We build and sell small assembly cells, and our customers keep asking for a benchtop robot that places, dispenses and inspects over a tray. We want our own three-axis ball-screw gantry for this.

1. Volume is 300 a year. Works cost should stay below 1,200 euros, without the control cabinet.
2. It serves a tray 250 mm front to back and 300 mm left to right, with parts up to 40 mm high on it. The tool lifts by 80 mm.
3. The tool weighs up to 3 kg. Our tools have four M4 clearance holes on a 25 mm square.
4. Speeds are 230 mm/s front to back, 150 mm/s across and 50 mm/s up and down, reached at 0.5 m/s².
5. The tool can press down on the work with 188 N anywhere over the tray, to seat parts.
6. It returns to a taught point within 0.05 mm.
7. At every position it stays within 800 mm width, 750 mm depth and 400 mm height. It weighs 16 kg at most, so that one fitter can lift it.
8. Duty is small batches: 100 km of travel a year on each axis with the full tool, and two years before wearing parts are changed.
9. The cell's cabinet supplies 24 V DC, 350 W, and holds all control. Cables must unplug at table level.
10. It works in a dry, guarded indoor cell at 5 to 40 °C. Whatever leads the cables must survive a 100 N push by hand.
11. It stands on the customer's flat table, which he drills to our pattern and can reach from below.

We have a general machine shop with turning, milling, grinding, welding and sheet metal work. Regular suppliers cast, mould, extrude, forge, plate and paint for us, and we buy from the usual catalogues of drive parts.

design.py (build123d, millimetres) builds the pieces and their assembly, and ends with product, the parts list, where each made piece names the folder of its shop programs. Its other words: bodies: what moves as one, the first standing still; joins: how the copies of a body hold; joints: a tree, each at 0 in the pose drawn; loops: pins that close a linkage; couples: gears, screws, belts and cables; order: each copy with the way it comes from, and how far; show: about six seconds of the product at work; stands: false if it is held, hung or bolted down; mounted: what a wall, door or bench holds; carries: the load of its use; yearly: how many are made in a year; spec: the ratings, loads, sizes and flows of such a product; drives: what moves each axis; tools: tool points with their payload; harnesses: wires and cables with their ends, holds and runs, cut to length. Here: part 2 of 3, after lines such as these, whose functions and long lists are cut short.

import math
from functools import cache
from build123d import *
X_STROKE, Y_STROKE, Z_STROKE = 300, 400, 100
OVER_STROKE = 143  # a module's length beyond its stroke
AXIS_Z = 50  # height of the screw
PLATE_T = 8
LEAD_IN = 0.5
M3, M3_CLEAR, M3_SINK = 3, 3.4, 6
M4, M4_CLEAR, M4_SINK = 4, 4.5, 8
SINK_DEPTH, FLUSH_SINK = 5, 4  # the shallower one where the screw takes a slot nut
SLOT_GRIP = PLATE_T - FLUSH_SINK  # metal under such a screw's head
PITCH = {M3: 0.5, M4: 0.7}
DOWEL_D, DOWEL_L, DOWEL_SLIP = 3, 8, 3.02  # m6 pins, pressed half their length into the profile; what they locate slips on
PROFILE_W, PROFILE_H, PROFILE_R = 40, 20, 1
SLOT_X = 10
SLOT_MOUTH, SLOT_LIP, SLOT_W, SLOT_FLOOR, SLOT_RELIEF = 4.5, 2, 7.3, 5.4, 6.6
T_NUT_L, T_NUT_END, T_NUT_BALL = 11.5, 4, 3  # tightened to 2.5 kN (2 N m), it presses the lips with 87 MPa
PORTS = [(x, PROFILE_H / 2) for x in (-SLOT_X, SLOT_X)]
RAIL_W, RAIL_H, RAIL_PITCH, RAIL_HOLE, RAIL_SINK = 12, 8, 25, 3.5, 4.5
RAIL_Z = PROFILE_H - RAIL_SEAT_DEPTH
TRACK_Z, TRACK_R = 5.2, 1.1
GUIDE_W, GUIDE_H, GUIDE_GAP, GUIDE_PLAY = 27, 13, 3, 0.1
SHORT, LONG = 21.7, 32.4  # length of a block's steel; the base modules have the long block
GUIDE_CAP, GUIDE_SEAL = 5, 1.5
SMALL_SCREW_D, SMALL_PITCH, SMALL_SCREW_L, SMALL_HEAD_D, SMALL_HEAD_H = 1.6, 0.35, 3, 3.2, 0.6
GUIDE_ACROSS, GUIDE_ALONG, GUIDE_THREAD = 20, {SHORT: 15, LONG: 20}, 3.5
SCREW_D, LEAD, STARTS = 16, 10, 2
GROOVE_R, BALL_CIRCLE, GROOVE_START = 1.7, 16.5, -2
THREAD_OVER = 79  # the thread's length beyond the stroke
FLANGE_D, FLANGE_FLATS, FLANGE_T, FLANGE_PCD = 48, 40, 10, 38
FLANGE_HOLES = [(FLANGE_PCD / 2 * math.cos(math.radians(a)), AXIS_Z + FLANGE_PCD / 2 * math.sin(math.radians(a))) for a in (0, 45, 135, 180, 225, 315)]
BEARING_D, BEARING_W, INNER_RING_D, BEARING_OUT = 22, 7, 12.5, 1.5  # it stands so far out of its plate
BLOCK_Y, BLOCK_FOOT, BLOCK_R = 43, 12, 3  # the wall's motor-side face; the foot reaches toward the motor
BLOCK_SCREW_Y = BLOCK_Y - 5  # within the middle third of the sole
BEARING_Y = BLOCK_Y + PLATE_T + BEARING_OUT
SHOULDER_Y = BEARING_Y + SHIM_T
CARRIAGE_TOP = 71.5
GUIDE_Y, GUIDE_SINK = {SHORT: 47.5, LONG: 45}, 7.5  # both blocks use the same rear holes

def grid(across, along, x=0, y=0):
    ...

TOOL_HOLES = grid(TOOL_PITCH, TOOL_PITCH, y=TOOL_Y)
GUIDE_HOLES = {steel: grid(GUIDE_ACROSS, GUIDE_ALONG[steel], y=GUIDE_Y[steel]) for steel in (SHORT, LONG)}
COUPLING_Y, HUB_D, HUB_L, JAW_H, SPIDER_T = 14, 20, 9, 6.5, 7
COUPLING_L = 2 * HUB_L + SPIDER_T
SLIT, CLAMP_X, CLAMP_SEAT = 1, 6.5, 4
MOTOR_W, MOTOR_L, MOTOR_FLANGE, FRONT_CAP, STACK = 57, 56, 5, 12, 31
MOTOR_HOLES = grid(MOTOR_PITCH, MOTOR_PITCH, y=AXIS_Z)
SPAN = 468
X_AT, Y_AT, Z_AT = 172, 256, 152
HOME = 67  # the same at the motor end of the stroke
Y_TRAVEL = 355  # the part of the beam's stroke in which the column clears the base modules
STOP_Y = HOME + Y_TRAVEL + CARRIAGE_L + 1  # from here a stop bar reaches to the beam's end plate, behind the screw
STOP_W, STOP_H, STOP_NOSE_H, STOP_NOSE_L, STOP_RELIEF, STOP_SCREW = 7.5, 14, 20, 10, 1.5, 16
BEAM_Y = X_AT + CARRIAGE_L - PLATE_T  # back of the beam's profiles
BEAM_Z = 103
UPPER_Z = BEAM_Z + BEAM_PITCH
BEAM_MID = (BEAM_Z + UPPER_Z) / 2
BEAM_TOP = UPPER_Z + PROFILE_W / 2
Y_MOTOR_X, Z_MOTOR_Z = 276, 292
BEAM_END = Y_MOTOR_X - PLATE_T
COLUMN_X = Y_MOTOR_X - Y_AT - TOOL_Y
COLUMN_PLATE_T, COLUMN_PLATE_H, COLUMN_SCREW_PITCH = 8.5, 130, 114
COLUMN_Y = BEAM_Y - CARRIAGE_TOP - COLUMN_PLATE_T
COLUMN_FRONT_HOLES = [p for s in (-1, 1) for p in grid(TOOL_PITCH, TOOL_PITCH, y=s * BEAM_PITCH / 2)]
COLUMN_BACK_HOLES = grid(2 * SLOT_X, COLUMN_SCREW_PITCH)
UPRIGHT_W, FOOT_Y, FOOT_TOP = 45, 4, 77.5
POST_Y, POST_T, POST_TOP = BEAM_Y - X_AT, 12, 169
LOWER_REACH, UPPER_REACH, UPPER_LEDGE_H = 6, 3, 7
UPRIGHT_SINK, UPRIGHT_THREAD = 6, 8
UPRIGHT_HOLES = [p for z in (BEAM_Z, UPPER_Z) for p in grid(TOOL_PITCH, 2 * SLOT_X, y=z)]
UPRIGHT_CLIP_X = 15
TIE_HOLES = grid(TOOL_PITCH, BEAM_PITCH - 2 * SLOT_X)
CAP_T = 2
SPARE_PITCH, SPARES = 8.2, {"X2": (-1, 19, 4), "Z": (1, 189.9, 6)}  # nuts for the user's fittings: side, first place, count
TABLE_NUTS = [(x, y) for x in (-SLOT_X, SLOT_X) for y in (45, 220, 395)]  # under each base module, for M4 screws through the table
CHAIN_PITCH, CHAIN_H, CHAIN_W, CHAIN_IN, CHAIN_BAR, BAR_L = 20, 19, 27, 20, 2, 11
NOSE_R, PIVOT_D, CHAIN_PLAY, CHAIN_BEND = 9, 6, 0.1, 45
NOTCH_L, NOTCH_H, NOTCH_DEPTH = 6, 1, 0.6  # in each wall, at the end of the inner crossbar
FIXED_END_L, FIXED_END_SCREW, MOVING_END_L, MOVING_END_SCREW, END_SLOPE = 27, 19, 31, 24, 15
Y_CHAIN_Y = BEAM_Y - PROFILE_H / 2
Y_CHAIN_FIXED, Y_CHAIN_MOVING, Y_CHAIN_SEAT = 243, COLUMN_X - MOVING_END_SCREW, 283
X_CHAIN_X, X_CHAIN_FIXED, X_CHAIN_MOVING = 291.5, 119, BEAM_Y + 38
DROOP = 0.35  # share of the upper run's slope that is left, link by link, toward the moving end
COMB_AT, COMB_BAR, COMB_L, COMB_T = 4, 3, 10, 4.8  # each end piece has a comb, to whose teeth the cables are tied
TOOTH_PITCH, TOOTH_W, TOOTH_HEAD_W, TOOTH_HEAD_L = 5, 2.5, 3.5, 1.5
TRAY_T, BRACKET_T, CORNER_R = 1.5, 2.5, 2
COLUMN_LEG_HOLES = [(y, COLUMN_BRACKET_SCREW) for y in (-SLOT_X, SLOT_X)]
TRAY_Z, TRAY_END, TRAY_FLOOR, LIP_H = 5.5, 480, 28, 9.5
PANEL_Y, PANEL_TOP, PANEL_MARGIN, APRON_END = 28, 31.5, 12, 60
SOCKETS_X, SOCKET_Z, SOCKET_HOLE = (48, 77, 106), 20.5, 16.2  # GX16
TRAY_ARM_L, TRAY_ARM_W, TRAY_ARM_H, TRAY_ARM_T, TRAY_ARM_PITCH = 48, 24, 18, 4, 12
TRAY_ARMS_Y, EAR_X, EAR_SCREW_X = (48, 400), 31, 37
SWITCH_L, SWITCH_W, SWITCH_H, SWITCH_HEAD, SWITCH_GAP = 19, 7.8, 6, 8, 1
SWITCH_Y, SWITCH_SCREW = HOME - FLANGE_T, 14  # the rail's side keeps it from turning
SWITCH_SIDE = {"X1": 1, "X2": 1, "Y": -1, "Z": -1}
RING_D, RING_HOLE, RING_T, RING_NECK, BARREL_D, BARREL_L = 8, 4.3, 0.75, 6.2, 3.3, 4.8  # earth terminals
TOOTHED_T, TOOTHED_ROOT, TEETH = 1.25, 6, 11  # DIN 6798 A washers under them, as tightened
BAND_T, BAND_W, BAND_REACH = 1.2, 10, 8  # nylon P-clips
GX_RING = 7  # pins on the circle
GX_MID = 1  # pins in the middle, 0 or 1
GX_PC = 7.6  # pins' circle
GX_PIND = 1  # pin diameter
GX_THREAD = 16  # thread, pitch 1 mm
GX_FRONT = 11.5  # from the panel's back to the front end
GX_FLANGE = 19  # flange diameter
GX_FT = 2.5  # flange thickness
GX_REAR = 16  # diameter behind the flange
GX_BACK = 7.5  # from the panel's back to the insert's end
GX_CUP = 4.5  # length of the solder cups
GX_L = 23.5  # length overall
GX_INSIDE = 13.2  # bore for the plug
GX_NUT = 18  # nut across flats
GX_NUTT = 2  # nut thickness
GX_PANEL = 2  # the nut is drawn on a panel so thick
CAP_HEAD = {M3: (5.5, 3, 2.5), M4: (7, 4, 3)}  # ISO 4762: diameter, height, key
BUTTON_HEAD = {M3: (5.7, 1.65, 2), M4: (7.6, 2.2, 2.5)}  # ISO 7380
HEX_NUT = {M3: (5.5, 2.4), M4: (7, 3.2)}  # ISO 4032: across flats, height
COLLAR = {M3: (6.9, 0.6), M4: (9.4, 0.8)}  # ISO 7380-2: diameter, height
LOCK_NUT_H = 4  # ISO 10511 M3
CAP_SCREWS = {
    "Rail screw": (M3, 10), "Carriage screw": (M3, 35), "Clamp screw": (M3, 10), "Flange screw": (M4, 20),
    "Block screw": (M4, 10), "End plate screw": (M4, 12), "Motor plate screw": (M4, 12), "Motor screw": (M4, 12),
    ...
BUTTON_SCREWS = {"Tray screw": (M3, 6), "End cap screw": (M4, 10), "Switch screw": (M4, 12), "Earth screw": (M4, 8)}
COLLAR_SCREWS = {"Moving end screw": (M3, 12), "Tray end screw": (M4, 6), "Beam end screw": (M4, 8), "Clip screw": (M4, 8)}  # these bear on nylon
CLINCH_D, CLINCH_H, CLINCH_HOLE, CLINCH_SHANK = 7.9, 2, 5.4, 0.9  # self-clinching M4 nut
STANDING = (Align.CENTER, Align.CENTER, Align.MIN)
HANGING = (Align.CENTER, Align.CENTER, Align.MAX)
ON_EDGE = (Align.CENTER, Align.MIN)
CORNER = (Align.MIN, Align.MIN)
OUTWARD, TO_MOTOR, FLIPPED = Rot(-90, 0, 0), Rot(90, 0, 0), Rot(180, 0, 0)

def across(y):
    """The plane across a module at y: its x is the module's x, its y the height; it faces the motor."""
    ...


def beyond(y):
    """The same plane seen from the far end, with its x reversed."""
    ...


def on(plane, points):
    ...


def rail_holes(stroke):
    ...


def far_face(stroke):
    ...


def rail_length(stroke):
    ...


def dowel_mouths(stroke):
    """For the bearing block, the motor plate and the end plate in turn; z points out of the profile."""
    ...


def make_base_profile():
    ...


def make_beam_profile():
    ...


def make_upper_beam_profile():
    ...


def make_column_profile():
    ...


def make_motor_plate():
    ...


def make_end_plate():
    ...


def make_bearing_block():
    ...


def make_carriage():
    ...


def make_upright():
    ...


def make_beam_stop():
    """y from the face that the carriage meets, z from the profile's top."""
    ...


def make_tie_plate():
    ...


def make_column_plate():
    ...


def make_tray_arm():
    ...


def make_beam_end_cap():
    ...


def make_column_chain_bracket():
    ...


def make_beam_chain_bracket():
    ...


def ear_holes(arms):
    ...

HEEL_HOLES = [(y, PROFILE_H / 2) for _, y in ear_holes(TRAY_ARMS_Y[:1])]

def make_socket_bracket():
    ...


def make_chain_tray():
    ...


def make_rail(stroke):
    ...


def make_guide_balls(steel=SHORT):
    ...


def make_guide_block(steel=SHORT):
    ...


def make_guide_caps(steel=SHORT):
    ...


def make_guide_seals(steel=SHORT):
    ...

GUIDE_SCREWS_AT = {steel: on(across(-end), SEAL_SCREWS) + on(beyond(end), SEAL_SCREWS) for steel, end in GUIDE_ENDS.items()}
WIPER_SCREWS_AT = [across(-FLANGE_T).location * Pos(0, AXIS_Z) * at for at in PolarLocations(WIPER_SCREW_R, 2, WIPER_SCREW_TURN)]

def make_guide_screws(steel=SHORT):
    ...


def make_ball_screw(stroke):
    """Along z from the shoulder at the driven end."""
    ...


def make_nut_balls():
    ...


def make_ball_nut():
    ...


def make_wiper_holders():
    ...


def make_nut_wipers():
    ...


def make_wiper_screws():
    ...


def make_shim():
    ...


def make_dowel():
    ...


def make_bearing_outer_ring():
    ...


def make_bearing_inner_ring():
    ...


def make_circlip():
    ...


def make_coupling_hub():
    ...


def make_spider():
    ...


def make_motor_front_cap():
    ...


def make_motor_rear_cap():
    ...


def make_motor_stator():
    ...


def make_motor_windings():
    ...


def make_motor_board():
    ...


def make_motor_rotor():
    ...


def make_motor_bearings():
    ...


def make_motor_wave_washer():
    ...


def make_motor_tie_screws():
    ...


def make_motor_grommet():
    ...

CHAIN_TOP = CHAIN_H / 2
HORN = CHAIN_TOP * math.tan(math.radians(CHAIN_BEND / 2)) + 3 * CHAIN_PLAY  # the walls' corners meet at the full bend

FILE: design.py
def chain_walls(outline, pin=None, eye=None):
    """Both side walls: the inner cheeks carry pins at x = pin, the outer cheeks have eyes at x = eye."""
    inside, outside = CHAIN_IN / 2, CHAIN_W / 2
    split = (inside + outside) / 2
    pivots = [x for x in (pin, eye) if x is not None]
    with BuildPart() as walls:
        for near, far, nose in ((inside, outside, None), (inside, split - CHAIN_PLAY, pin), (split + CHAIN_PLAY, outside, eye)):
            with BuildSketch(Plane.XZ.offset(near)):
                Polygon(*outline, align=None)
                for x in pivots:
                    with Locations((x, 0)):
                        if x == nose:
                            Circle(NOSE_R)
                        else:
                            Circle(NOSE_R + 3 * CHAIN_PLAY, mode=Mode.SUBTRACT)
            extrude(amount=far - near)
        if eye is not None:
            with Locations(*on(Plane.XZ, [(eye, 0)])):
                Hole(PIVOT_D / 2 + CHAIN_PLAY)
        if pin is not None:
            with Locations(*on(Plane.XZ.offset(inside), [(pin, 0)])):
                Cylinder(PIVOT_D / 2, outside - inside - 0.5, align=STANDING)
        mirror(about=Plane.XZ)
    return walls.part


def wall_end(x, way):
    """The end of a wall at a pivot, from the back stop up to the horn."""
    return [(x + way * 2 * CHAIN_PLAY, -CHAIN_TOP), (x + way * 2 * CHAIN_PLAY, 0), (x + way * HORN, CHAIN_TOP)]


def make_chain_link():
    walls = chain_walls(wall_end(CHAIN_PITCH, -1) + wall_end(0, 1)[::-1], pin=CHAIN_PITCH, eye=0)
    with BuildPart() as link:
        add(walls)
        with Locations(*[(CHAIN_PITCH / 2, 0, s * (CHAIN_TOP - CHAIN_BAR / 2)) for s in (-1, 1)]):
            Box(BAR_L, CHAIN_IN, CHAIN_BAR)
        with Locations(*[(CHAIN_PITCH / 2, s * CHAIN_W / 2, CHAIN_TOP - CHAIN_BAR) for s in (-1, 1)]):
            Box(NOTCH_L, 2 * NOTCH_DEPTH, NOTCH_H, mode=Mode.SUBTRACT)
    return link.part


def comb():
    with BuildSketch() as outline:
        with Locations((COMB_AT + COMB_BAR / 2, 0)):
            Rectangle(COMB_BAR, CHAIN_IN)
        with Locations((COMB_AT + COMB_L, 0)), GridLocations(0, TOOTH_PITCH, 1, 3):
            Rectangle(COMB_L, TOOTH_W, align=(Align.MAX, Align.CENTER))
            Rectangle(TOOTH_HEAD_L, TOOTH_HEAD_W, align=(Align.MAX, Align.CENTER))
    return outline.sketch


def make_chain_fixed_end():
    teeth = Pos(0, 0, CHAIN_TOP - COMB_T) * Rot(0, 0, 180) * comb()
    walls = chain_walls(wall_end(0, -1) + [(END_SLOPE - FIXED_END_L, CHAIN_TOP), (-FIXED_END_L, 0), (-FIXED_END_L, -CHAIN_TOP)], pin=0)
    with BuildPart() as end:
        add(walls)
        with Locations((-FIXED_END_L, 0, -CHAIN_TOP)):
            Box(FIXED_END_L - COMB_AT - COMB_L, CHAIN_IN, CHAIN_BAR, align=(Align.MIN, Align.CENTER, Align.MIN))
        extrude(teeth, COMB_T)
        with Locations((-FIXED_END_SCREW, 0)):
            Hole(M4_CLEAR / 2)
    return end.part


def make_chain_moving_end():
    teeth = Pos(0, 0, -CHAIN_TOP) * comb()
    walls = chain_walls(wall_end(0, 1)[::-1] + [(MOVING_END_L - END_SLOPE, -CHAIN_TOP), (MOVING_END_L, 0), (MOVING_END_L, CHAIN_TOP)], eye=0)
    with BuildPart() as end:
        add(walls)
        with Locations((MOVING_END_L, 0, CHAIN_TOP)):
            Box(MOVING_END_L - COMB_AT - COMB_L, CHAIN_IN, CHAIN_BAR, align=(Align.MAX, Align.CENTER, Align.MAX))
        extrude(teeth, COMB_T)
        with Locations((MOVING_END_SCREW, 0)):
            Hole(M3_CLEAR / 2)
    return end.part


# ---------------------------------------------------------------- bought: electrics and fasteners

def make_home_switch():
    with BuildPart() as switch:
        with BuildSketch():
            RectangleRounded(SWITCH_W, SWITCH_L, 1, align=ON_EDGE)
        extrude(amount=SWITCH_H)
        with BuildSketch():  # sensing head
            RectangleRounded(SWITCH_W, SWITCH_HEAD, 1, align=ON_EDGE)
        extrude(amount=AXIS_Z - FLANGE_FLATS / 2 - SWITCH_GAP - PROFILE_H)
        with Locations((0, SWITCH_SCREW)):
            Hole(M4_CLEAR / 2)
    return switch.part


def make_ring_terminal():
    with BuildPart() as terminal:
        with BuildSketch():
            Circle(RING_D / 2)
            Rectangle(RING_NECK + RING_T, 0.85 * BARREL_D, align=(Align.MIN, Align.CENTER))
            Circle(RING_HOLE / 2, mode=Mode.SUBTRACT)
        extrude(amount=RING_T)
        with BuildSketch(Plane.YZ.offset(RING_NECK)):
            with Locations((0, BARREL_D / 2)):
                Circle(BARREL_D / 2)
                Circle(BARREL_D / 2 - RING_T, mode=Mode.SUBTRACT)
        extrude(amount=BARREL_L)
    return terminal.part


def make_toothed_washer():
    with BuildPart() as washer:
        with BuildSketch():
            Circle(RING_D / 2)
            Circle(RING_HOLE / 2, mode=Mode.SUBTRACT)
            with PolarLocations(RING_D / 2, TEETH):
                Rectangle(RING_D - TOOTHED_ROOT, 0.5, mode=Mode.SUBTRACT)
        extrude(amount=TOOTHED_T)
    return washer.part


def make_gx_shell():
    with BuildPart() as shell:
        with BuildSketch(Plane.XY.offset(-GX_BACK)):
            Circle(GX_REAR / 2)
        extrude(amount=GX_BACK)
        with BuildSketch(Plane.XY.offset(-GX_FT)):
            Circle(GX_FLANGE / 2)
        extrude(amount=GX_FT)
        with BuildSketch():
            Circle(GX_THREAD / 2)
        extrude(amount=GX_FRONT)
        chamfer(shell.faces().sort_by(Axis.Z)[-1].edges(), 0.4)
        Cylinder(GX_INSIDE / 2, 3 * GX_L, mode=Mode.SUBTRACT)
        with Locations((0, GX_INSIDE / 2, 0)):  # the slot for the plug's key
            Box(2.2, 1.2, GX_FRONT + 1, align=(Align.CENTER, Align.CENTER, Align.MIN), mode=Mode.SUBTRACT)
    return shell.part


def make_gx_insert():
    with BuildPart() as insert:
        with Locations((0, 0, -GX_BACK)):
            Cylinder(GX_INSIDE / 2 - 0.03, GX_BACK + 1, align=(Align.CENTER, Align.CENTER, Align.MIN))
        with PolarLocations(GX_PC / 2, GX_RING, start_angle=90 + 180 / GX_RING):
            Cylinder(GX_PIND / 2 + 0.03, 3 * GX_L, mode=Mode.SUBTRACT)
        if GX_MID:
            Cylinder(GX_PIND / 2 + 0.03, 3 * GX_L, mode=Mode.SUBTRACT)
    return insert.part


def make_gx_pins():
    with BuildPart() as pins:
        with BuildSketch(Plane.XY.offset(-GX_BACK - GX_CUP)) as ends:
            with PolarLocations(GX_PC / 2, GX_RING, start_angle=90 + 180 / GX_RING):
                Circle(GX_PIND / 2)
            if GX_MID:
                Circle(GX_PIND / 2)
        extrude(amount=GX_L - 2)
        chamfer(pins.faces().group_by(Axis.Z)[-1].edges(), 0.2 * GX_PIND)
        with BuildSketch(Plane.XY.offset(-GX_BACK - GX_CUP)):  # hollow ends for the solder
            with PolarLocations(GX_PC / 2, GX_RING, start_angle=90 + 180 / GX_RING):
                Circle(0.32 * GX_PIND)
            if GX_MID:
                Circle(0.32 * GX_PIND)
        extrude(amount=GX_CUP - 0.5, mode=Mode.SUBTRACT)
    return pins.part


def make_gx_nut():
    with BuildPart() as nut:
        with BuildSketch(Plane.XY.offset(2)):
            RegularPolygon(GX_NUT / 2, 6, major_radius=False)
            Circle(GX_THREAD / 2 + 0.04, mode=Mode.SUBTRACT)
        extrude(amount=GX_NUTT)
    return nut.part


def clip_eye(d):
    return (-BAND_REACH - d / 2, 0, BAND_T + d / 2)


def make_p_clip(d):
    """Its screw at the origin; the cable runs along y."""
    x, _, z = clip_eye(d)
    with BuildPart() as clip:
        with BuildSketch(Plane.XZ):
            with Locations((x, 0)):
                Rectangle(BAND_W / 2 - x, 2 * BAND_T, align=CORNER)
            with Locations((x, z)):
                Circle(z)
                Circle(d / 2, mode=Mode.SUBTRACT)
        extrude(amount=BAND_W / 2, both=True)
        fillet(clip.edges().filter_by(Axis.Z).group_by(Axis.X)[-1], 0.4 * BAND_W)
        Hole(M4_CLEAR / 2)
    return clip.part


def headed(head, top, key, d, length):
    with BuildPart() as screw:
        Cylinder(d / 2, length, align=HANGING)
        chamfer(screw.edges().sort_by(Axis.Z)[0], 0.12 * d)
        add(head)
        with BuildSketch(Plane.XY.offset(top)):
            RegularPolygon(key / 2, 6, major_radius=False)
        extrude(amount=-0.6 * key, mode=Mode.SUBTRACT)
    return screw.part


@cache
def make_cap_screw(d, length):
    wide, high, key = CAP_HEAD[d]
    with BuildPart() as head:
        Cylinder(wide / 2, high, align=STANDING)
        chamfer(head.edges().sort_by(Axis.Z)[-1], 0.1 * d)
    return headed(head.part, high, key, d, length)


@cache
def make_button_screw(d, length):
    wide, high, key = BUTTON_HEAD[d]
    with BuildPart() as head:
        Cylinder(wide / 2, high, align=STANDING)
        fillet(head.edges().sort_by(Axis.Z)[-1], 0.85 * high)
    return headed(head.part, high, key, d, length)


def make_collar_screw(d, length):
    plain, (wide, high) = make_button_screw(d, length), COLLAR[d]
    with BuildPart() as screw:
        add(plain)
        with BuildSketch():
            Circle(wide / 2)
            Circle(d / 2, mode=Mode.SUBTRACT)
        extrude(amount=high)
    return screw.part


@cache
def make_nut(d):
    flats, high = HEX_NUT[d]
    with BuildPart() as nut:
        Cylinder(flats * 0.58, high, align=STANDING)
        chamfer(nut.edges().filter_by(GeomType.CIRCLE), 0.1 * flats)
        with BuildSketch():
            RegularPolygon(flats / 2, 6, major_radius=False)
            Circle(d / 2, mode=Mode.SUBTRACT)
        extrude(amount=high, mode=Mode.INTERSECT)
    return nut.part


def make_slot_nut():
    """It slides along x; its sprung ball bears on the slot's floor and keeps it where it is put."""
    wide, high = HEX_NUT[M4]
    with BuildPart() as nut:
        with Locations((T_NUT_L / 2 - T_NUT_END, 0)):
            Box(T_NUT_L, wide, high, align=STANDING)
        chamfer(nut.edges().group_by(Axis.Z)[0], LEAD_IN)
        Hole(M4 / 2)
        with Locations((T_NUT_L - T_NUT_END - T_NUT_BALL, 0, SLOT_LIP + high - SLOT_RELIEF + T_NUT_BALL / 2)):
            Sphere(T_NUT_BALL / 2)
    return nut.part


def make_lock_nut():
    plain = make_nut(M3)
    with BuildPart() as nut:
        add(plain)
        Cylinder(0.47 * HEX_NUT[M3][0], LOCK_NUT_H, align=STANDING)
        chamfer(nut.edges().sort_by(Axis.Z)[-1], 0.4)
        Hole(M3 / 2)
    return nut.part


def make_clinch_nut():
    with BuildPart() as nut:
        Cylinder(CLINCH_D / 2, CLINCH_H, align=STANDING)
        Cylinder(CLINCH_HOLE / 2, CLINCH_SHANK, align=HANGING)
        Hole(M4 / 2)
    return nut.part


# ---------------------------------------------------------------- how the chains lie

# Each chain: its fixed pivot (x toward the bend), links, bend a link, the moving pivot's run and rise, the way the axis shifts that run,
# and the first link that ever lifts.
CHAINS = {
    "X": dict(frame=Pos(X_CHAIN_X, X_CHAIN_FIXED, TRAY_Z + TRAY_T + CHAIN_TOP) * Rot(0, 0, 90), links=31, bend=20, way=1,
              run=X_CHAIN_MOVING - X_CHAIN_FIXED, rise=BEAM_TOP - TRAY_Z - TRAY_T, free=11, guides=range(3, 28, 4)),
    "Y": dict(frame=Pos(Y_CHAIN_FIXED, Y_CHAIN_Y, BEAM_TOP + CHAIN_TOP) * Rot(0, 0, 180), links=37, bend=CHAIN_BEND, way=-1,
              run=Y_CHAIN_FIXED - Y_CHAIN_MOVING, rise=Y_CHAIN_SEAT - BEAM_TOP, free=18, guides=range(3, 34, 3)),
}


def pivots(headings):
    points = [(0, 0)]
    for h in map(math.radians, headings):
        points.append((points[-1][0] + CHAIN_PITCH * math.cos(h), points[-1][1] + CHAIN_PITCH * math.sin(h)))
    return points


def halve(low, high, short):
    for _ in range(30):
        middle = (low + high) / 2
        low, high = (middle, high) if short(middle) else (low, middle)
    return middle


@cache
def headings(axis, travel=0):
    """Each link's heading, and the moving end's: the chain lies flat, rolls through its bend, and slopes up to the moving end."""
    chain = CHAINS[axis]
    count, run = chain["links"], chain["run"] + chain["way"] * travel

    def shape(lift, top):
        return [min(max(chain["bend"] * (k - lift), 0), top + (180 - top) * DROOP ** (count - k)) for k in range(count)]

    def reaching(top):
        return shape(halve(0, count - 5, lambda lift: pivots(shape(lift, top))[-1][0] < run), top)

    return reaching(halve(125, 180, lambda top: pivots(reaching(top))[-1][1] > chain["rise"])) + [180]


def bends(axis, travel=0):
    angles = headings(axis, travel)
    return [b - a for a, b in zip([0, *angles], angles)]


def chain_places(axis):
    """Where the links lie, and last the moving end."""
    return [CHAINS[axis]["frame"] * Pos(x, 0, z) * Rot(0, -h, 0) for (x, z), h in zip(pivots(headings(axis)), headings(axis))]


# ---------------------------------------------------------------- where everything stands

# Modules X1, X2, Y and Z have a drive; Y2 is the beam's upper profile with its rail and carriage.
FRAME = {
    "X1": Pos(-SPAN / 2, 0, 0),
    "X2": Pos(SPAN / 2, 0, 0),
    "Y": Plane((Y_MOTOR_X, BEAM_Y, BEAM_Z), (0, 0, 1), (0, -1, 0)).location,
    "Z": Plane((COLUMN_X, COLUMN_Y, Z_MOTOR_Z), (-1, 0, 0), (0, -1, 0)).location,
    "Y2": Plane((Y_MOTOR_X, BEAM_Y, UPPER_Z), (0, 0, 1), (0, -1, 0)).location,
}
STROKE = {"X1": X_STROKE, "X2": X_STROKE, "Y": Y_STROKE, "Z": Z_STROKE, "Y2": Y_STROKE}
AT = {"X1": X_AT, "X2": X_AT, "Y": Y_AT, "Z": Z_AT, "Y2": Y_AT}
KIND = {"X1": "Base", "X2": "Base", "Y": "Beam", "Z": "Column", "Y2": "Beam"}
PROFILE = {m: f"{kind} profile" for m, kind in KIND.items()} | {"Y2": "Upper beam profile"}
DRIVEN, BASES = ("X1", "X2", "Y", "Z"), ("X1", "X2")
HUB_TURNS = {"X1": (45, 90), "X2": (40, 90), "Y": (40, 90), "Z": (255, -90)}  # the motor's hub, and the screw's against it
MOTOR_PARTS = ["Motor front cap", "Motor stator", "Motor windings", "Motor board", "Motor rear cap", "Motor bearings", "Motor wave washer", "Motor tie screws", "Motor grommet"]
GUIDE_PARTS = ["Guide block", "Guide balls", "Guide caps", "Guide seals", "Guide screws"]
LONG_GUIDE_PARTS = [f"Long {part.lower()}" for part in GUIDE_PARTS]
NUT_PARTS = ["Ball nut", "Nut balls", "Nut wipers", "Wiper holders", "Wiper screws"]
SOCKET_PARTS = ["Socket shell", "Socket insert", "Socket pins"]
PLACES = {}  # piece: [(the module or chain that the copy belongs to, its place), ...]


def place(piece, owner, *spots):
    PLACES.setdefault(piece, []).extend((owner, spot) for spot in spots)


def places(piece):
    return [spot for _, spot in PLACES[piece]]


def copies(owner, *pieces):
    return [f"{piece}-{k}" for piece in pieces for k, (whose, _) in enumerate(PLACES[piece], 1) if whose == owner]


def side_slot(module, side, y):
    """A spot on a slot's mouth: z points out of the profile, x along the slot."""
    return FRAME[module] * Plane((side * PROFILE_W / 2, y, PROFILE_H / 2), (0, 1, 0), (side, 0, 0)).location


def under_slot(module, x, y):
    return FRAME[module] * Plane((x, y, 0), (0, 1, 0), (0, 0, -1)).location


def top_slot(module, x, y):
    return FRAME[module] * Plane((x, y, PROFILE_H), (0, 1, 0), (0, 0, 1)).location


IN_SLOT = Pos(0, 0, -SLOT_LIP - HEX_NUT[M4][1])


def bolt(screw, module, grip, *mouths):
    """Screws through grip of metal into nuts in the module's slots."""
    place(screw, module, *[mouth * Pos(0, 0, grip) for mouth in mouths])
    place("Slot nut", module, *[mouth * IN_SLOT for mouth in mouths])


def place_guide(m):
    frame, slide = FRAME[m], FRAME[m] * Pos(0, AT[m])
    place(PROFILE[m], m, frame)
    place(f"{KIND[m]} rail", m, frame * Pos(0, 0, RAIL_Z))
    place("Rail screw", m, *[frame * Pos(0, y, RAIL_Z + RAIL_H - RAIL_SINK) for y in rail_holes(STROKE[m])])
    steel, parts = (LONG, LONG_GUIDE_PARTS) if m in BASES else (SHORT, GUIDE_PARTS)
    for part in parts:
        place(part, m, slide * Pos(0, GUIDE_Y[steel], RAIL_Z))
    place("Carriage", m, slide)
    place("Carriage screw", m, *[slide * Pos(x, y, CARRIAGE_TOP - GUIDE_SINK) for x, y in GUIDE_HOLES[steel]])


def place_drive(m):
    frame, slide, far, side = FRAME[m], FRAME[m] * Pos(0, AT[m]), far_face(STROKE[m]), SWITCH_SIDE[m]
    shoulder = frame * Pos(0, SHOULDER_Y, AXIS_Z)
    near_bearing = frame * Pos(0, BEARING_Y, AXIS_Z) * TO_MOTOR
    far_bearing = frame * Pos(0, far - BEARING_OUT, AXIS_Z) * OUTWARD
    place(f"{KIND[m]} ball screw", m, shoulder * OUTWARD * Rot(0, 0, 360 / LEAD * (SHOULDER_Y + GROOVE_START - AT[m])))
    for part in NUT_PARTS:
        place(part, m, slide)
    place("Flange screw", m, *[slide * spot for spot in on(across(-FLANGE_T), FLANGE_HOLES)])
    place("Bearing block", m, frame)
    place("Dowel", m, *[frame * mouth * Pos(0, 0, -DOWEL_L / 2) for mouth in dowel_mouths(STROKE[m])])
    bolt("Block screw", m, SLOT_GRIP, *[top_slot(m, x, BLOCK_SCREW_Y) for x in (-SLOT_X, SLOT_X)])
    place("Shim", m, shoulder * TO_MOTOR)
    place("Bearing outer ring", m, near_bearing, far_bearing)
    place("Bearing inner ring", m, near_bearing, far_bearing)
    place("Circlip", m, far_bearing * Pos(0, 0, BEARING_W))
    place("End plate", m, frame * Pos(0, far))
    place("End plate screw", m, *[frame * Pos(x, far + PLATE_T - SINK_DEPTH, z) * OUTWARD for x, z in PORTS])
    place("Motor plate", m, frame)
    place("Motor plate screw", m, *[frame * spot for spot in on(across(SINK_DEPTH), PORTS)])
    for part in (*MOTOR_PARTS, "Motor rotor"):
        place(part, m, frame * Pos(0, 0, AXIS_Z) * OUTWARD)
    place("Motor screw", m, *[frame * spot for spot in on(across(-MOTOR_FLANGE), MOTOR_HOLES)])
    motor_turn, screw_turn = HUB_TURNS[m]
    motor_hub = frame * Pos(0, COUPLING_Y, AXIS_Z) * OUTWARD * Rot(0, 0, motor_turn)
    screw_hub = motor_hub * Pos(0, 0, COUPLING_L) * Rot(0, 0, screw_turn) * FLIPPED
    place("Coupling hub", m, screw_hub, motor_hub)
    place("Clamp screw", m, *[hub * Pos(CLAMP_X, -CLAMP_SEAT, HUB_L / 2) * TO_MOTOR for hub in (screw_hub, motor_hub)])
    place("Spider", m, motor_hub * Pos(0, 0, HUB_L) * Rot(0, 0, 45))
    place("Home switch", m, frame * Pos(side * SLOT_X, SWITCH_Y, PROFILE_H))
    bolt("Switch screw", m, SWITCH_H, top_slot(m, side * SLOT_X, SWITCH_Y + SWITCH_SCREW))


def bolt_behind_beam(screw, grip, x, z):
    module, level = ("Y", BEAM_Z) if z < BEAM_MID else ("Y2", UPPER_Z)
    bolt(screw, module, grip, under_slot(module, z - level, Y_MOTOR_X - x))


def place_gantry():
    for m, x in zip(BASES, (-SPAN / 2, SPAN / 2)):
        place("Table nut", m, *[under_slot(m, *at) * IN_SLOT for at in TABLE_NUTS])
        place("Upright", m, Pos(x, X_AT))
        place("Adapter screw", m, *[Pos(x + u, X_AT + v, FOOT_TOP) for u, v in TOOL_HOLES])
        for u, z in UPRIGHT_HOLES:
            bolt_behind_beam("Upright screw", POST_T - UPRIGHT_SINK, x + u, z)
    place("Tie plate", "Y", Plane((0, BEAM_Y, BEAM_MID), (-1, 0, 0), (0, 1, 0)).location)
    for u, v in TIE_HOLES:
        bolt_behind_beam("Tie plate screw", SLOT_GRIP, u, BEAM_MID + v)
    place("Beam stop", "Y", FRAME["Y"] * Pos(-SLOT_X, STOP_Y, PROFILE_H))
    bolt("Stop screw", "Y", STOP_H, top_slot("Y", -SLOT_X, STOP_Y + STOP_SCREW))
    cap = FRAME["Y2"] * beyond(far_face(Y_STROKE)).location
    place("Beam end cap", "Y2", cap)
    place("End cap screw", "Y2", *[cap * Pos(x, z, CAP_T) for x, z in PORTS])
    plate = Pos(COLUMN_X, COLUMN_Y + COLUMN_PLATE_T, BEAM_MID) * TO_MOTOR
    place("Column plate", "Z", plate)
    place("Column plate screw", "Z", *[plate * Pos(u, v, COLUMN_PLATE_T - SINK_DEPTH) for u, v in COLUMN_FRONT_HOLES])
    bolt("Column screw", "Z", SLOT_GRIP, *[under_slot("Z", u, Z_MOTOR_Z - BEAM_MID - v) for u, v in COLUMN_BACK_HOLES])
    for m, (side, first, count) in SPARES.items():
        place("Spare nut", m, *[side_slot(m, side, first + k * SPARE_PITCH) * IN_SLOT for k in range(count)])


LEAD_CLIP, BEAM_CLIP, SWITCH_CLIP = 4, 8, 3  # sizes of the P-clips
LEAD_CLIP_AT = {m: side_slot(m, 1, 29) for m in BASES} | {"Y": Plane((SPAN / 2 + UPRIGHT_CLIP_X, BEAM_Y + POST_T, BEAM_MID), (0, 0, 1), (0, 1, 0)).location}
SWITCH_CLIP_AT = [("Y", side_slot("Y", -1, 110), 90), ("Y", under_slot("Y", SLOT_X, 170), 90), ("Z", side_slot("Z", -1, 76), -90)]  # module, place, turn
BEAM_CLIP_AT = under_slot("Y2", SLOT_X, 108)
EARTH_AT = {m: (side_slot(m, 1, 84), 180) for m in BASES} | {"Y": (under_slot("Y", SLOT_X, 96), 90), "Z": (side_slot("Z", -1, 20), 90)}  # place, turn


def place_cable_ways():
    for m in BASES:
        place("Lead clip", m, LEAD_CLIP_AT[m] * Rot(0, 0, -90))
        bolt("Clip screw", m, 2 * BAND_T, LEAD_CLIP_AT[m])
    place("Socket bracket", "X1", FRAME["X1"])
    bolt("Bracket screw", "X1", BRACKET_T, *[side_slot("X1", 1, y) for y, _ in HEEL_HOLES])
    place("Tray arm", "X2", *[FRAME["X2"] * Pos(PROFILE_W / 2, y) for y in TRAY_ARMS_Y])
    bolt("Arm screw", "X2", TRAY_ARM_T, *[side_slot("X2", 1, y) for _, y in ear_holes(TRAY_ARMS_Y)])
    place("Chain tray", "X2", FRAME["X2"] * Pos(0, 0, TRAY_Z))
    place("Tray screw", "X2", *[FRAME["X2"] * Pos(x, y, TRAY_Z + TRAY_T) for x, y in ear_holes(TRAY_ARMS_Y)])
    for m, x in (("X1", SOCKETS_X[0]), *zip(("X2", "Y", "Z"), SOCKETS_X)):
        base, wall = ("X1", BRACKET_T) if m == "X1" else ("X2", TRAY_T)
        panel = FRAME[base] * Pos(x, PANEL_Y + wall, SOCKET_Z) * TO_MOTOR
        for part in SOCKET_PARTS:
            place(part, f"{m} socket", panel)
        place("Socket nut", f"{m} socket", panel * Pos(0, 0, wall - GX_PANEL))
    for m, (mouth, turn) in EARTH_AT.items():
        place("Earth washer", m, mouth)
        place("Earth ring", m, mouth * Pos(0, 0, TOOTHED_T) * Rot(0, 0, turn))
        bolt("Earth screw", m, TOOTHED_T + RING_T, mouth)
    place("Beam chain bracket", "Y2", Pos(BEAM_END, Y_CHAIN_Y, BEAM_TOP) * FLIPPED)
    place("Beam bracket screw", "Y2", *[FRAME["Y2"] * spot for spot in on(across(PLATE_T - BRACKET_T), PORTS)])
    place("Column chain bracket", "Z", Pos(COLUMN_X, COLUMN_Y, Y_CHAIN_SEAT) * Rot(0, 0, 90) * FLIPPED)
    bolt("Bracket screw", "Z", BRACKET_T, *[under_slot("Z", x, Z_MOTOR_Z - Y_CHAIN_SEAT + z) for x, z in COLUMN_LEG_HOLES])
    for m, mouth, turn in SWITCH_CLIP_AT:
        place("Switch clip", m, mouth * Rot(0, 0, turn))
        bolt("Clip screw", m, 2 * BAND_T, mouth)
    place("Lead clip", "Y", LEAD_CLIP_AT["Y"])
    place("Clip screw", "Y", LEAD_CLIP_AT["Y"] * Pos(0, 0, 2 * BAND_T))
    place("Beam clip", "Y2", BEAM_CLIP_AT)
    bolt("Clip screw", "Y2", 2 * BAND_T, BEAM_CLIP_AT)
    for axis, chain in CHAINS.items():
        owner = f"{axis} chain"
        *links, end = chain_places(axis)
        place("Chain fixed end", owner, chain["frame"])
        place("Chain link", owner, *links)
        place("Chain moving end", owner, end)
        place("Moving end screw", owner, end * Pos(MOVING_END_SCREW, 0, CHAIN_TOP - CHAIN_BAR) * FLIPPED)
        place("Moving end nut", owner, end * Pos(MOVING_END_SCREW, 0, CHAIN_TOP + BRACKET_T))
    tray_end = CHAINS["X"]["frame"] * Pos(-FIXED_END_SCREW, 0, -CHAIN_TOP)
    place("Tray end screw", "X2", tray_end * Pos(0, 0, CHAIN_BAR))
    place("Tray nut", "X2", tray_end * Pos(0, 0, -TRAY_T) * FLIPPED)
    bolt("Beam end screw", "Y2", CHAIN_BAR, side_slot("Y2", 1, Y_MOTOR_X - Y_CHAIN_FIXED - FIXED_END_SCREW))


for module in FRAME:
    place_guide(module)
for module in DRIVEN:
    place_drive(module)
place_gantry()
place_cable_ways()


def each(piece, shape):
    return [spot * shape for spot in places(piece)]


if __name__ == "__main__":
    assembly = Compound(children=[
        *each("Base profile", make_base_profile()),  # Base profile
        *each("Beam profile", make_beam_profile()),  # Beam profile
        *each("Upper beam profile", make_upper_beam_profile()),  # Upper beam profile
        *each("Column profile", make_column_profile()),  # Column profile
        *each("Motor plate", make_motor_plate()),  # Motor plate
        *each("End plate", make_end_plate()),  # End plate
        *each("Bearing block", make_bearing_block()),  # Bearing block
        *each("Carriage", make_carriage()),  # Carriage
        *each("Coupling hub", make_coupling_hub()),  # Coupling hub
        *each("Spider", make_spider()),  # Spider
        *each("Beam stop", make_beam_stop()),  # Beam stop
        *each("Upright", make_upright()),  # Upright
        *each("Tie plate", make_tie_plate()),  # Tie plate
        *each("Column plate", make_column_plate()),  # Column plate
        *each("Beam end cap", make_beam_end_cap()),  # Beam end cap
        *each("Beam chain bracket", make_beam_chain_bracket()),  # Beam chain bracket
        *each("Column chain bracket", make_column_chain_bracket()),  # Column chain bracket
        *each("Chain tray", make_chain_tray()),  # Chain tray
        *each("Socket bracket", make_socket_bracket()),  # Socket bracket
        *each("Tray arm", make_tray_arm()),  # Tray arm
        *each("Base rail", make_rail(X_STROKE)),  # Base rail
        *each("Base ball screw", make_ball_screw(X_STROKE)),  # Base ball screw
        *each("Beam rail", make_rail(Y_STROKE)),  # Beam rail
        *each("Beam ball screw", make_ball_screw(Y_STROKE)),  # Beam ball screw
        *each("Column rail", make_rail(Z_STROKE)),  # Column rail
        *each("Column ball screw", make_ball_screw(Z_STROKE)),  # Column ball screw
        *each("Guide block", make_guide_block()),  # Guide block
        *each("Guide balls", make_guide_balls()),  # Guide balls
        *each("Guide caps", make_guide_caps()),  # Guide caps
        *each("Guide seals", make_guide_seals()),  # Guide seals
        *each("Guide screws", make_guide_screws()),  # Guide screws
        *each("Long guide block", make_guide_block(LONG)),  # Long guide block
        *each("Long guide balls", make_guide_balls(LONG)),  # Long guide balls
        *each("Long guide caps", make_guide_caps(LONG)),  # Long guide caps
        *each("Long guide seals", make_guide_seals(LONG)),  # Long guide seals
        *each("Long guide screws", make_guide_screws(LONG)),  # Long guide screws
        *each("Ball nut", make_ball_nut()),  # Ball nut
        *each("Nut balls", make_nut_balls()),  # Nut balls
        *each("Nut wipers", make_nut_wipers()),  # Nut wipers
        *each("Wiper holders", make_wiper_holders()),  # Wiper holders
        *each("Wiper screws", make_wiper_screws()),  # Wiper screws
        *each("Shim", make_shim()),  # Shim
        *each("Dowel", make_dowel()),  # Dowel
        *each("Bearing outer ring", make_bearing_outer_ring()),  # Bearing outer ring
        *each("Bearing inner ring", make_bearing_inner_ring()),  # Bearing inner ring
        *each("Circlip", make_circlip()),  # Circlip
        *each("Motor front cap", make_motor_front_cap()),  # Motor front cap
        *each("Motor stator", make_motor_stator()),  # Motor stator
        *each("Motor windings", make_motor_windings()),  # Motor windings
        *each("Motor board", make_motor_board()),  # Motor board
        *each("Motor rear cap", make_motor_rear_cap()),  # Motor rear cap
        *each("Motor rotor", make_motor_rotor()),  # Motor rotor
        *each("Motor bearings", make_motor_bearings()),  # Motor bearings
        *each("Motor wave washer", make_motor_wave_washer()),  # Motor wave washer
        *each("Motor tie screws", make_motor_tie_screws()),  # Motor tie screws
        *each("Motor grommet", make_motor_grommet()),  # Motor grommet
        *each("Chain fixed end", make_chain_fixed_end()),  # Chain fixed end
        *each("Chain link", make_chain_link()),  # Chain link
        *each("Chain moving end", make_chain_moving_end()),  # Chain moving end
        *each("Home switch", make_home_switch()),  # Home switch
        *each("Socket shell", make_gx_shell()),  # Socket shell
        *each("Socket insert", make_gx_insert()),  # Socket insert
        *each("Socket pins", make_gx_pins()),  # Socket pins
        *each("Socket nut", make_gx_nut()),  # Socket nut
        *each("Lead clip", make_p_clip(LEAD_CLIP)),  # Lead clip
        *each("Switch clip", make_p_clip(SWITCH_CLIP)),  # Switch clip
        *each("Beam clip", make_p_clip(BEAM_CLIP)),  # Beam clip
        *each("Earth ring", make_ring_terminal()),  # Earth ring
        *each("Earth washer", make_toothed_washer()),  # Earth washer
        *each("Rail screw", make_cap_screw(*CAP_SCREWS["Rail screw"])),  # Rail screw

        *each("Carriage screw", make_cap_screw(*CAP_SCREWS["Carriage screw"])),  # Carriage screw
        *each("Clamp screw", make_cap_screw(*CAP_SCREWS["Clamp screw"])),  # Clamp screw
        *each("Flange screw", make_cap_screw(*CAP_SCREWS["Flange screw"])),  # Flange screw
        *each("Block screw", make_cap_screw(*CAP_SCREWS["Block screw"])),  # Block screw
        *each("End plate screw", make_cap_screw(*CAP_SCREWS["End plate screw"])),  # End plate screw
        *each("Motor plate screw", make_cap_screw(*CAP_SCREWS["Motor plate screw"])),  # Motor plate screw
        *each("Motor screw", make_cap_screw(*CAP_SCREWS["Motor screw"])),  # Motor screw
        *each("Adapter screw", make_cap_screw(*CAP_SCREWS["Adapter screw"])),  # Adapter screw
        *each("Upright screw", make_cap_screw(*CAP_SCREWS["Upright screw"])),  # Upright screw
        *each("Tie plate screw", make_cap_screw(*CAP_SCREWS["Tie plate screw"])),  # Tie plate screw
        *each("Column plate screw", make_cap_screw(*CAP_SCREWS["Column plate screw"])),  # Column plate screw
        *each("Column screw", make_cap_screw(*CAP_SCREWS["Column screw"])),  # Column screw
        *each("Arm screw", make_cap_screw(*CAP_SCREWS["Arm screw"])),  # Arm screw
        *each("Beam bracket screw", make_cap_screw(*CAP_SCREWS["Beam bracket screw"])),  # Beam bracket screw
        *each("Bracket screw", make_cap_screw(*CAP_SCREWS["Bracket screw"])),  # Bracket screw
        *each("Tray screw", make_button_screw(*BUTTON_SCREWS["Tray screw"])),  # Tray screw
        *each("End cap screw", make_button_screw(*BUTTON_SCREWS["End cap screw"])),  # End cap screw
        *each("Switch screw", make_button_screw(*BUTTON_SCREWS["Switch screw"])),  # Switch screw
        *each("Earth screw", make_button_screw(*BUTTON_SCREWS["Earth screw"])),  # Earth screw
        *each("Moving end screw", make_collar_screw(*COLLAR_SCREWS["Moving end screw"])),  # Moving end screw
        *each("Tray end screw", make_collar_screw(*COLLAR_SCREWS["Tray end screw"])),  # Tray end screw
        *each("Beam end screw", make_collar_screw(*COLLAR_SCREWS["Beam end screw"])),  # Beam end screw
        *each("Clip screw", make_collar_screw(*COLLAR_SCREWS["Clip screw"])),  # Clip screw
        *each("Stop screw", make_cap_screw(*CAP_SCREWS["Stop screw"])),  # Stop screw
        *each("Slot nut", make_slot_nut()),  # Slot nut
        *each("Table nut", make_slot_nut()),  # Table nut
        *each("Spare nut", make_nut(M4)),  # Spare nut
        *each("Tray nut", make_clinch_nut()),  # Tray nut
        *each("Moving end nut", make_lock_nut()),  # Moving end nut
    ])


# ---------------------------------------------------------------- the product

def made(piece, material, finish):
    return {piece: {"folder": piece.lower().replace(" ", "_"), "material": material, "finish": finish}}


def bought(piece, name, material, finish, grams, **more):
    return {piece: {"bought": name, "material": material, "finish": finish, "grams": grams, **more}}


def thread(male, d, pitch, start, end):
    return {"male": male, "d": d, "pitch": pitch, "from": start, "to": end}


def small_threads(male, spots, start=0):
    return [thread(male, SMALL_SCREW_D, SMALL_PITCH, point(at, 0, 0, -start), point(at, 0, 0, -SMALL_SCREW_L)) for at in spots]


MOTOR = "NEMA 23 hybrid stepper motor, 57 x 56, D shaft 8, 2.8 A, 0.9 ohm, 1.2 N m"
GUIDE = "profile rail and carriage miniature 12, standard, cut to length, 2.84 kN"
LONG_GUIDE = "profile rail and carriage miniature 12, long, cut to length, 3.72 kN"
BALL_SCREW = "ball screw and nut 16 x 10, C7, short nut for M4 screws, ends machined to 8"
BEARING = "ball bearing 608-ZZ, 8 x 22 x 7, C0 1.37 kN"
COUPLING = "jaw coupling D20 x L25, clamp hubs, bores 8 and 8, red spider, 2.5 N m"
SLOT_NUT = "T-slot nut for profile, M4, slide-in with ball, 7 x 3.2 x 11.5, steel"
CHAIN = "energy chain 15 x 20, pitch 20, R26, with end pieces"
SOCKET = "GX aviation connector, 16 mm panel socket, 8 pins, 125 V, 5 A"
BLACK, CLEAR = "black anodised", "anodised aluminium"


def piece_list():
    pieces = {}
    for piece in PROFILE.values():
        pieces |= made(piece, "aluminium 6063-T6", CLEAR)
    for kind, stroke in (("Base", X_STROKE), ("Beam", Y_STROKE), ("Column", Z_STROKE)):
        pieces |= bought(f"{kind} rail", LONG_GUIDE if kind == "Base" else GUIDE, "bearing steel", "ground steel", round(0.65 * rail_length(stroke)))
        pieces |= bought(f"{kind} ball screw", BALL_SCREW, "bearing steel", "bright steel", round(1.36 * (stroke + THREAD_OVER)) + 12)
    for piece in ("Motor plate", "End plate", "Bearing block", "Carriage", "Upright", "Tie plate", "Tray arm"):
        pieces |= made(piece, "aluminium 6061-T6", BLACK)
    for piece in ("Column plate", "Beam stop"):
        pieces |= made(piece, "aluminium 6061-T6", CLEAR)
    for piece in ("Beam chain bracket", "Column chain bracket", "Chain tray", "Socket bracket"):
        pieces |= made(piece, "structural steel S355", "zinc steel")
    pieces |= made("Beam end cap", "aluminium 5052-H32", BLACK)
    pieces |= bought("Coupling hub", COUPLING, "aluminium", CLEAR, 7, threads=[
        thread(False, M3, PITCH[M3], (CLAMP_X, SLIT / 2, HUB_L / 2), (CLAMP_X, HUB_D / 2, HUB_L / 2))])
    pieces |= bought("Spider", COUPLING, "TPU", "red plastic", 1.4)
    for name, unit, steel, block, balls in (("Guide", GUIDE, SHORT, 30, 2), ("Long guide", LONG_GUIDE, LONG, 46, 2.7)):
        pieces |= bought(f"{name} block", unit, "bearing steel", "ground steel", block, threads=[
            thread(False, M3, 0.5, (x, y, GUIDE_H), (x, y, GUIDE_H - GUIDE_THREAD)) for x, y in grid(GUIDE_ACROSS, GUIDE_ALONG[steel])])
        pieces |= bought(f"{name} balls", unit, "bearing steel", "bright steel", balls)
        pieces |= bought(f"{name} caps", unit, "acetal (POM)", "green plastic", 3, threads=small_threads(False, GUIDE_SCREWS_AT[steel], GUIDE_SEAL))
        pieces |= bought(f"{name} seals", unit, "PA6", "red plastic", 1)
        pieces |= bought(f"{name} screws", unit, "stainless steel", "bright steel", 0.3, threads=small_threads(True, GUIDE_SCREWS_AT[steel]))
    pieces |= bought("Ball nut", BALL_SCREW, "bearing steel", "grey steel", 180)
    pieces |= bought("Nut balls", BALL_SCREW, "bearing steel", "bright steel", 10)
    pieces |= bought("Nut wipers", BALL_SCREW, "PA6", "#a9c6dc plastic", 0.7)
    pieces |= bought("Wiper holders", BALL_SCREW, "PA6", "black plastic", 1.8, threads=small_threads(False, WIPER_SCREWS_AT))
    pieces |= bought("Wiper screws", BALL_SCREW, "steel", "blackened steel", 0.15, threads=small_threads(True, WIPER_SCREWS_AT))
    pieces |= bought("Bearing outer ring", BEARING, "bearing steel", "bright steel", 9)
    pieces |= bought("Bearing inner ring", BEARING, "bearing steel", "bright steel", 3)
    pieces |= bought("Shim", "shim ring 8 x 14 x 1, steel, DIN 988", "steel strip, cold rolled", "steel", 0.8)
    pieces["Dowel"] = {"bought": f"ISO2338 {DOWEL_D}x{DOWEL_L}", "finish": "ground steel"}
    pieces |= bought("Circlip", "shaft circlip DIN 471 8 x 0.8, groove 7.6 x 0.9", "spring steel", "blackened spring steel", 0.2, flexible=True)
    pieces |= bought("Motor front cap", MOTOR, "die-cast aluminium", "aluminium", 60)
    pieces |= bought("Motor stator", MOTOR, "laminated steel", "black paint", 275)
    pieces |= bought("Motor windings", MOTOR, "copper", "copper", 70)
    pieces |= bought("Motor board", MOTOR, "FR4", "green plastic", 2)
    pieces |= bought("Motor rear cap", MOTOR, "die-cast aluminium", "aluminium", 50)
    pieces |= bought("Motor rotor", MOTOR, "steel and neodymium magnet", "ground steel", 185)
    pieces |= bought("Motor bearings", MOTOR, "bearing steel", "bright steel", 24)
    pieces |= bought("Motor wave washer", MOTOR, "spring steel", "blackened steel", 0.6)
    pieces |= bought("Motor tie screws", MOTOR, "steel", "zinc steel", 12)
    pieces |= bought("Motor grommet", MOTOR, "PVC", "black plastic", 1)
    for piece in ("Chain link", "Chain fixed end", "Chain moving end"):
        pieces |= bought(piece, CHAIN, "PA6-GF30", "black plastic", 4)
    for piece, d in (("Lead clip", LEAD_CLIP), ("Beam clip", BEAM_CLIP), ("Switch clip", SWITCH_CLIP)):
        pieces |= bought(piece, f"nylon P-clip {d} mm, 10 wide, M4, black", "PA6", "black plastic", 0.5, flexible=True)
    pieces |= bought("Home switch", "inductive proximity sensor, metal case, shielded for flush mounting, NPN NO, 24 V 10 mA, range 1.5 mm, with lead", "zinc alloy, nickel plated", "nickel", 10)
    pieces |= bought("Socket shell", SOCKET, "zinc alloy, nickel plated", "nickel", 9.6, threads=[thread(True, GX_THREAD, 1, (0, 0, 0), (0, 0, GX_FRONT))])
    pieces |= bought("Socket insert", SOCKET, "phenolic", "black plastic", 1.2)
    pieces |= bought("Socket pins", SOCKET, "brass, silver plated", "brass", 0.91)
    pieces |= bought("Socket nut", SOCKET, "brass, nickel plated", "nickel", 1.4, threads=[thread(False, GX_THREAD, 1, (0, 0, GX_PANEL), (0, 0, GX_PANEL + GX_NUTT))])
    for standard, screws in (("ISO4762", CAP_SCREWS), ("ISO7380", BUTTON_SCREWS)):
        pieces |= {piece: {"bought": f"{standard} M{d}x{length}", "finish": "blackened steel"} for piece, (d, length) in screws.items()}
    for piece, (d, length) in COLLAR_SCREWS.items():
        pieces |= bought(piece, f"button head screw with collar M{d} x {length}", "steel", "blackened steel", {M3: 0.8, M4: 1.3}[d], threads=[thread(True, d, PITCH[d], (0, 0, 0), (0, 0, -length))])
    for piece in ("Slot nut", "Table nut"):
        pieces |= bought(piece, SLOT_NUT, "mild steel", "zinc steel", 1.7, threads=[thread(False, M4, PITCH[M4], (0, 0, HEX_NUT[M4][1]), (0, 0, 0))])
    for piece, name in (("Spare nut", "ISO4032 M4"), ("Moving end nut", "ISO10511 M3"), ("Tray nut", "CLINCH M4")):
        pieces[piece] = {"bought": name, "finish": "zinc steel"}
    pieces |= bought("Earth ring", "crimp ring terminal M4, bare, 0.5-1.5 mm2", "copper, tinned", "tin", 0.56)
    pieces |= bought("Earth washer", "serrated lock washer DIN 6798 A 4.3", "spring steel", "zinc steel", 0.15)
    return pieces


def point(frame, *local):
    return [round(v, 4) for v in (frame * Pos(*local)).position]


def way(frame, *local):
    return [round(v, 6) for v in (frame * Pos(*local)).position - frame.position]


def spot(copy):
    piece, _, number = copy.rpartition("-")
    return places(piece)[int(number) - 1]


# The body that carries each module, the body that its carriage belongs to, and its axis
CARRIER = {"X1": "base", "X2": "base", "Y": "beam", "Y2": "beam", "Z": "column"}
RIDER = {"X1": "beam", "X2": "beam", "Y": "column", "Y2": "column", "Z": "tool slide"}
AXIS = {"X1": "X", "X2": "X", "Y": "Y", "Z": "Z"}
CHAIN_BETWEEN = {"X": ("base", "beam"), "Y": ("beam", "column")}
RIDING = [*GUIDE_PARTS, *LONG_GUIDE_PARTS, "Carriage", "Carriage screw", *NUT_PARTS, "Flange screw", "Adapter screw", "Upright"]
# Rotor and screw turn as one body, though the spider gives a little between them
TURNING = ["Base ball screw", "Beam ball screw", "Column ball screw", "Shim", "Bearing inner ring", "Circlip", "Coupling hub", "Clamp screw", "Spider", "Motor rotor"]

bodies = {"base": [], "beam": [], "column": [], "tool slide": []}
joints = [  # X and Y each run on two rails, given here as one slide
    {"name": "X", "type": "slide", "on": "base", "moves": "beam", "at": point(spot("Long guide block-1"), 0, 0, TRACK_Z), "axis": [0, 1, 0], "range": [HOME - X_AT, HOME - X_AT + X_STROKE]},
    {"name": "Y", "type": "slide", "on": "beam", "moves": "column", "at": point(spot("Guide block-1"), 0, 0, TRACK_Z), "axis": [1, 0, 0], "range": [Y_AT - HOME - Y_TRAVEL, Y_AT - HOME]},
    {"name": "Z", "type": "slide", "on": "column", "moves": "tool slide", "at": point(spot("Guide block-2"), 0, 0, TRACK_Z), "axis": [0, 0, 1], "range": [Z_AT - HOME - Z_STROKE, Z_AT - HOME]},
]
joins, couples, loops = [["Tray nut-1", "Chain tray-1", "press"]], [], []
joins += [[nut, *copies(m, "Base profile"), "rests"] for m in BASES for nut in copies(m, "Table nut")]  # their balls press them on the slot's lips
joins += [[nut, "Base profile-2", "rests"] for nut in copies("X2", "Spare nut")]  # spare nuts slide freely, shut in by the plates
joins += [[nut, under, "rests"] for nut, under in zip(copies("Z", "Spare nut"), copies("Z", "Spare nut", "End plate")[1:])]

for m in FRAME:
    bodies[CARRIER[m]] += copies(m, *[piece for piece in PLACES if piece not in RIDING + TURNING])
    bodies[RIDER[m]] += copies(m, *RIDING)

for m in DRIVEN:
    screw, rotor, bar, nut = copies(m, f"{KIND[m]} ball screw", "Motor rotor", PROFILE[m], "Ball nut")
    bodies[f"{m} screw"] = copies(m, *TURNING)
    joints.append({"name": f"{m} screw", "type": "hinge", "on": CARRIER[m], "moves": f"{m} screw", "at": point(FRAME[m], 0, BLOCK_Y + PLATE_T, AXIS_Z), "axis": way(FRAME[m], 0, 1 if m in BASES else -1, 0)})
    couples.append({"follows": f"{m} screw", "drive": AXIS[m], "ratio": -360 / LEAD, "between": [screw, nut], "unit": True})
    joins += [[dowel, bar, "press"] for dowel in copies(m, "Dowel")]
    joins += [[ring, screw, "press"] for ring in copies(m, "Bearing inner ring")]
    joins.append([*copies(f"{m} socket", "Socket insert", "Socket shell"), "crimp"])  # the socket comes with its insert fast in the shell
    joins += [[hub, shaft, "clamp"] for hub, shaft in zip(copies(m, "Coupling hub"), (screw, rotor))]

for axis, chain in CHAINS.items():
    owner, (still, moving) = f"{axis} chain", CHAIN_BETWEEN[axis]
    fixed_end, *links, moving_end = copies(owner, "Chain fixed end", "Chain link", "Chain moving end")
    # Every link is hinged; those that never lift are counted to what they lie on
    body_of = {link: still if k < chain["free"] else f"{owner} link {k + 1}" for k, link in enumerate(links)} | {fixed_end: still, moving_end: moving}
    pin = way(chain["frame"], 0, -1, 0)
    for k, (before, link, bend) in enumerate(zip([fixed_end, *links], links, bends(axis))):
        if k >= chain["free"]:
            joints.append({"name": body_of[link], "type": "hinge", "on": body_of[before], "moves": body_of[link], "at": point(spot(link), 0, 0, 0), "axis": pin, "range": [-bend, CHAIN_BEND - bend], "limp": True})
    loops.append({"between": [body_of[links[-1]], moving], "at": point(spot(moving_end), 0, 0, 0), "axis": pin})
    for copy, body in body_of.items():
        bodies.setdefault(body, []).append(copy)
    bodies[moving] += copies(owner, "Moving end screw", "Moving end nut")


UP, DOWN, FRONT, BACK, LEFT, RIGHT = [0, 0, 1], [0, 0, -1], [0, -1, 0], [0, 1, 0], [-1, 0, 0], [1, 0, 0]


def put(what, come_from, travel=40):
    return {"put": [what] if isinstance(what, str) else what, "from": come_from, "travel": travel}


def guide_steps(m):
    above, far_end, length = way(FRAME[m], *UP), way(FRAME[m], *BACK), STROKE[m] + OVER_STROKE
    return [
        {"put": copies(m, PROFILE[m])},
        put(copies(m, "Slot nut", "Table nut"), far_end, length),
        *[put(nut, far_end, length) for nut in copies(m, "Spare nut")],
        put(copies(m, f"{KIND[m]} rail"), above),
        put(copies(m, "Rail screw"), above),
        put(copies(m, *GUIDE_PARTS, *LONG_GUIDE_PARTS), far_end, length - AT[m]),
    ]


def module_groups(m):
    """A module is built and run in on the bench."""
    above, far_end, motor_end = way(FRAME[m], *UP), way(FRAME[m], *BACK), way(FRAME[m], *FRONT)
    near_bearing, far_bearing = map(list, zip(copies(m, "Bearing outer ring"), copies(m, "Bearing inner ring")))
    screw_clamp, motor_clamp = copies(m, "Clamp screw")
    return [
        {"group": f"{m} drive", "steps": [  # the bearings are pressed on by their inner rings
            {"put": copies(m, "Carriage")},
            put(copies(m, f"{KIND[m]} ball screw", *NUT_PARTS), motor_end, STROKE[m] + OVER_STROKE),
            put(copies(m, "Flange screw"), motor_end),
            put(far_bearing, far_end),
            put(copies(m, "Circlip"), far_end),
            put(copies(m, "Shim"), motor_end),
            put(near_bearing, motor_end),
            put(copies(m, "Bearing block"), motor_end),
        ]},
        {"group": f"{m} module", "steps": [
            *guide_steps(m),
            *[put(copy, way(spot(copy), *UP)) for copy in copies(m, "Dowel", "Home switch", "Switch screw", "Beam stop", "Stop screw")],
            put(f"@{m} drive", above),
            put(copies(m, "Block screw"), above, 60),
            put(copies(m, "End plate"), far_end),
            put(copies(m, "End plate screw"), far_end),
            put(copies(m, "Carriage screw"), above, 50),
            put(copies(m, "Coupling hub", "Spider"), motor_end),
            put(screw_clamp, way(spot(screw_clamp), *UP)),
            put(copies(m, "Motor plate"), motor_end),
            put(copies(m, "Motor plate screw"), motor_end),
            put(copies(m, *MOTOR_PARTS, "Motor rotor"), motor_end),
            put(copies(m, "Motor screw"), motor_end, 70),
            put(motor_clamp, way(spot(motor_clamp), *UP)),
            *[put(copy, way(spot(copy), *UP)) for copy in copies(m, "Earth washer", "Earth ring", "Earth screw")],
        ]},
    ]


def chain_steps(axis, fixed_screw):
    owner = f"{axis} chain"
    first, *rest = copies(owner, "Chain fixed end", "Chain link", "Chain moving end")
    return [
        {"group": owner, "steps": [  # the chain comes with its cheeks snapped over the pins
            {"put": [first]},
            *[{"put": [link], "in_place": "opened"} for link in rest],
        ]},
        put(f"@{owner}", BACK, 400),
        put([fixed_screw, *copies(owner, "Moving end screw")], UP),
        put(copies(owner, "Moving end nut"), DOWN, 15),
    ]


def assembly_order():
    order = [group for m in DRIVEN for group in module_groups(m)]
    order.append({"group": "Y2 module", "steps": [
        *guide_steps("Y2"),
        put(copies("Y2", "Carriage"), FRONT), put(copies("Y2", "Carriage screw"), FRONT, 50),
        put("Beam end cap-1", LEFT), put(copies("Y2", "End cap screw"), LEFT),
        put("Beam chain bracket-1", RIGHT), put(copies("Y2", "Beam bracket screw"), RIGHT),
    ]})
    for m, sheet, sockets, more in (("X1", "Socket bracket-1", ["X1"], []), ("X2", "Chain tray-1", ["X2", "Y", "Z"], [put("Tray nut-1", DOWN)])):
        order += [
            {"group": f"{m} sockets", "steps": [
                {"put": [sheet]},
                *[step for s in sockets for step in (put(copies(f"{s} socket", *SOCKET_PARTS), BACK, 20), put(copies(f"{s} socket", "Socket nut"), FRONT))],
                *more,
            ]},
            put(f"@{m} module", UP),
            put(copies(m, "Lead clip"), RIGHT), put(copies(m, "Clip screw"), RIGHT),
            put(copies(m, "Upright"), UP), put(copies(m, "Adapter screw"), UP),
        ]
    return order + [
        put("@X1 sockets", RIGHT), put(copies("X1", "Bracket screw"), RIGHT),
        put(copies("X2", "Tray arm"), RIGHT), put(copies("X2", "Arm screw"), RIGHT),
        put("@X2 sockets", RIGHT, 80), put(copies("X2", "Tray screw"), UP),
        {"put": ["@Y module"], "path": [[0, -UPPER_REACH - 1, 0], [0, 0, 120]]}, put(copies("Y", "Upright screw"), BACK),
        put("@Y2 module", UP, 80), put(copies("Y2", "Upright screw"), BACK),
        put("Tie plate-1", BACK), put(copies("Y", "Tie plate screw") + copies("Y2", "Tie plate screw"), BACK),
        put("Column plate-1", FRONT), put(copies("Z", "Column plate screw"), FRONT),
        put("@Z module", FRONT), put(copies("Z", "Column screw"), BACK, 110),
        put("Column chain bracket-1", BACK), put(copies("Z", "Bracket screw"), BACK),
        *chain_steps("X", "Tray end screw-1"),
        *chain_steps("Y", "Beam end screw-1"),
        *[put(copy, way(spot(copy), *UP)) for m in ("Y", "Y2", "Z") for copy in copies(m, "Beam clip", "Lead clip", "Switch clip", "Clip screw")],
    ]


# ---------------------------------------------------------------- wiring

PHASE_AMPS, SWITCH_AMPS, SWITCH_CABLE_D, MOTOR_CABLE_D = 2.8, 0.02, 3, 5.2
PHASES = [("A+", "black"), ("A-", "green"), ("B+", "red"), ("B-", "blue")]  # socket pins 1 to 4
SWITCH_CORES = [("+24V", "brown"), ("0V", "blue"), ("HOME", "black")]  # socket pins 5 to 7
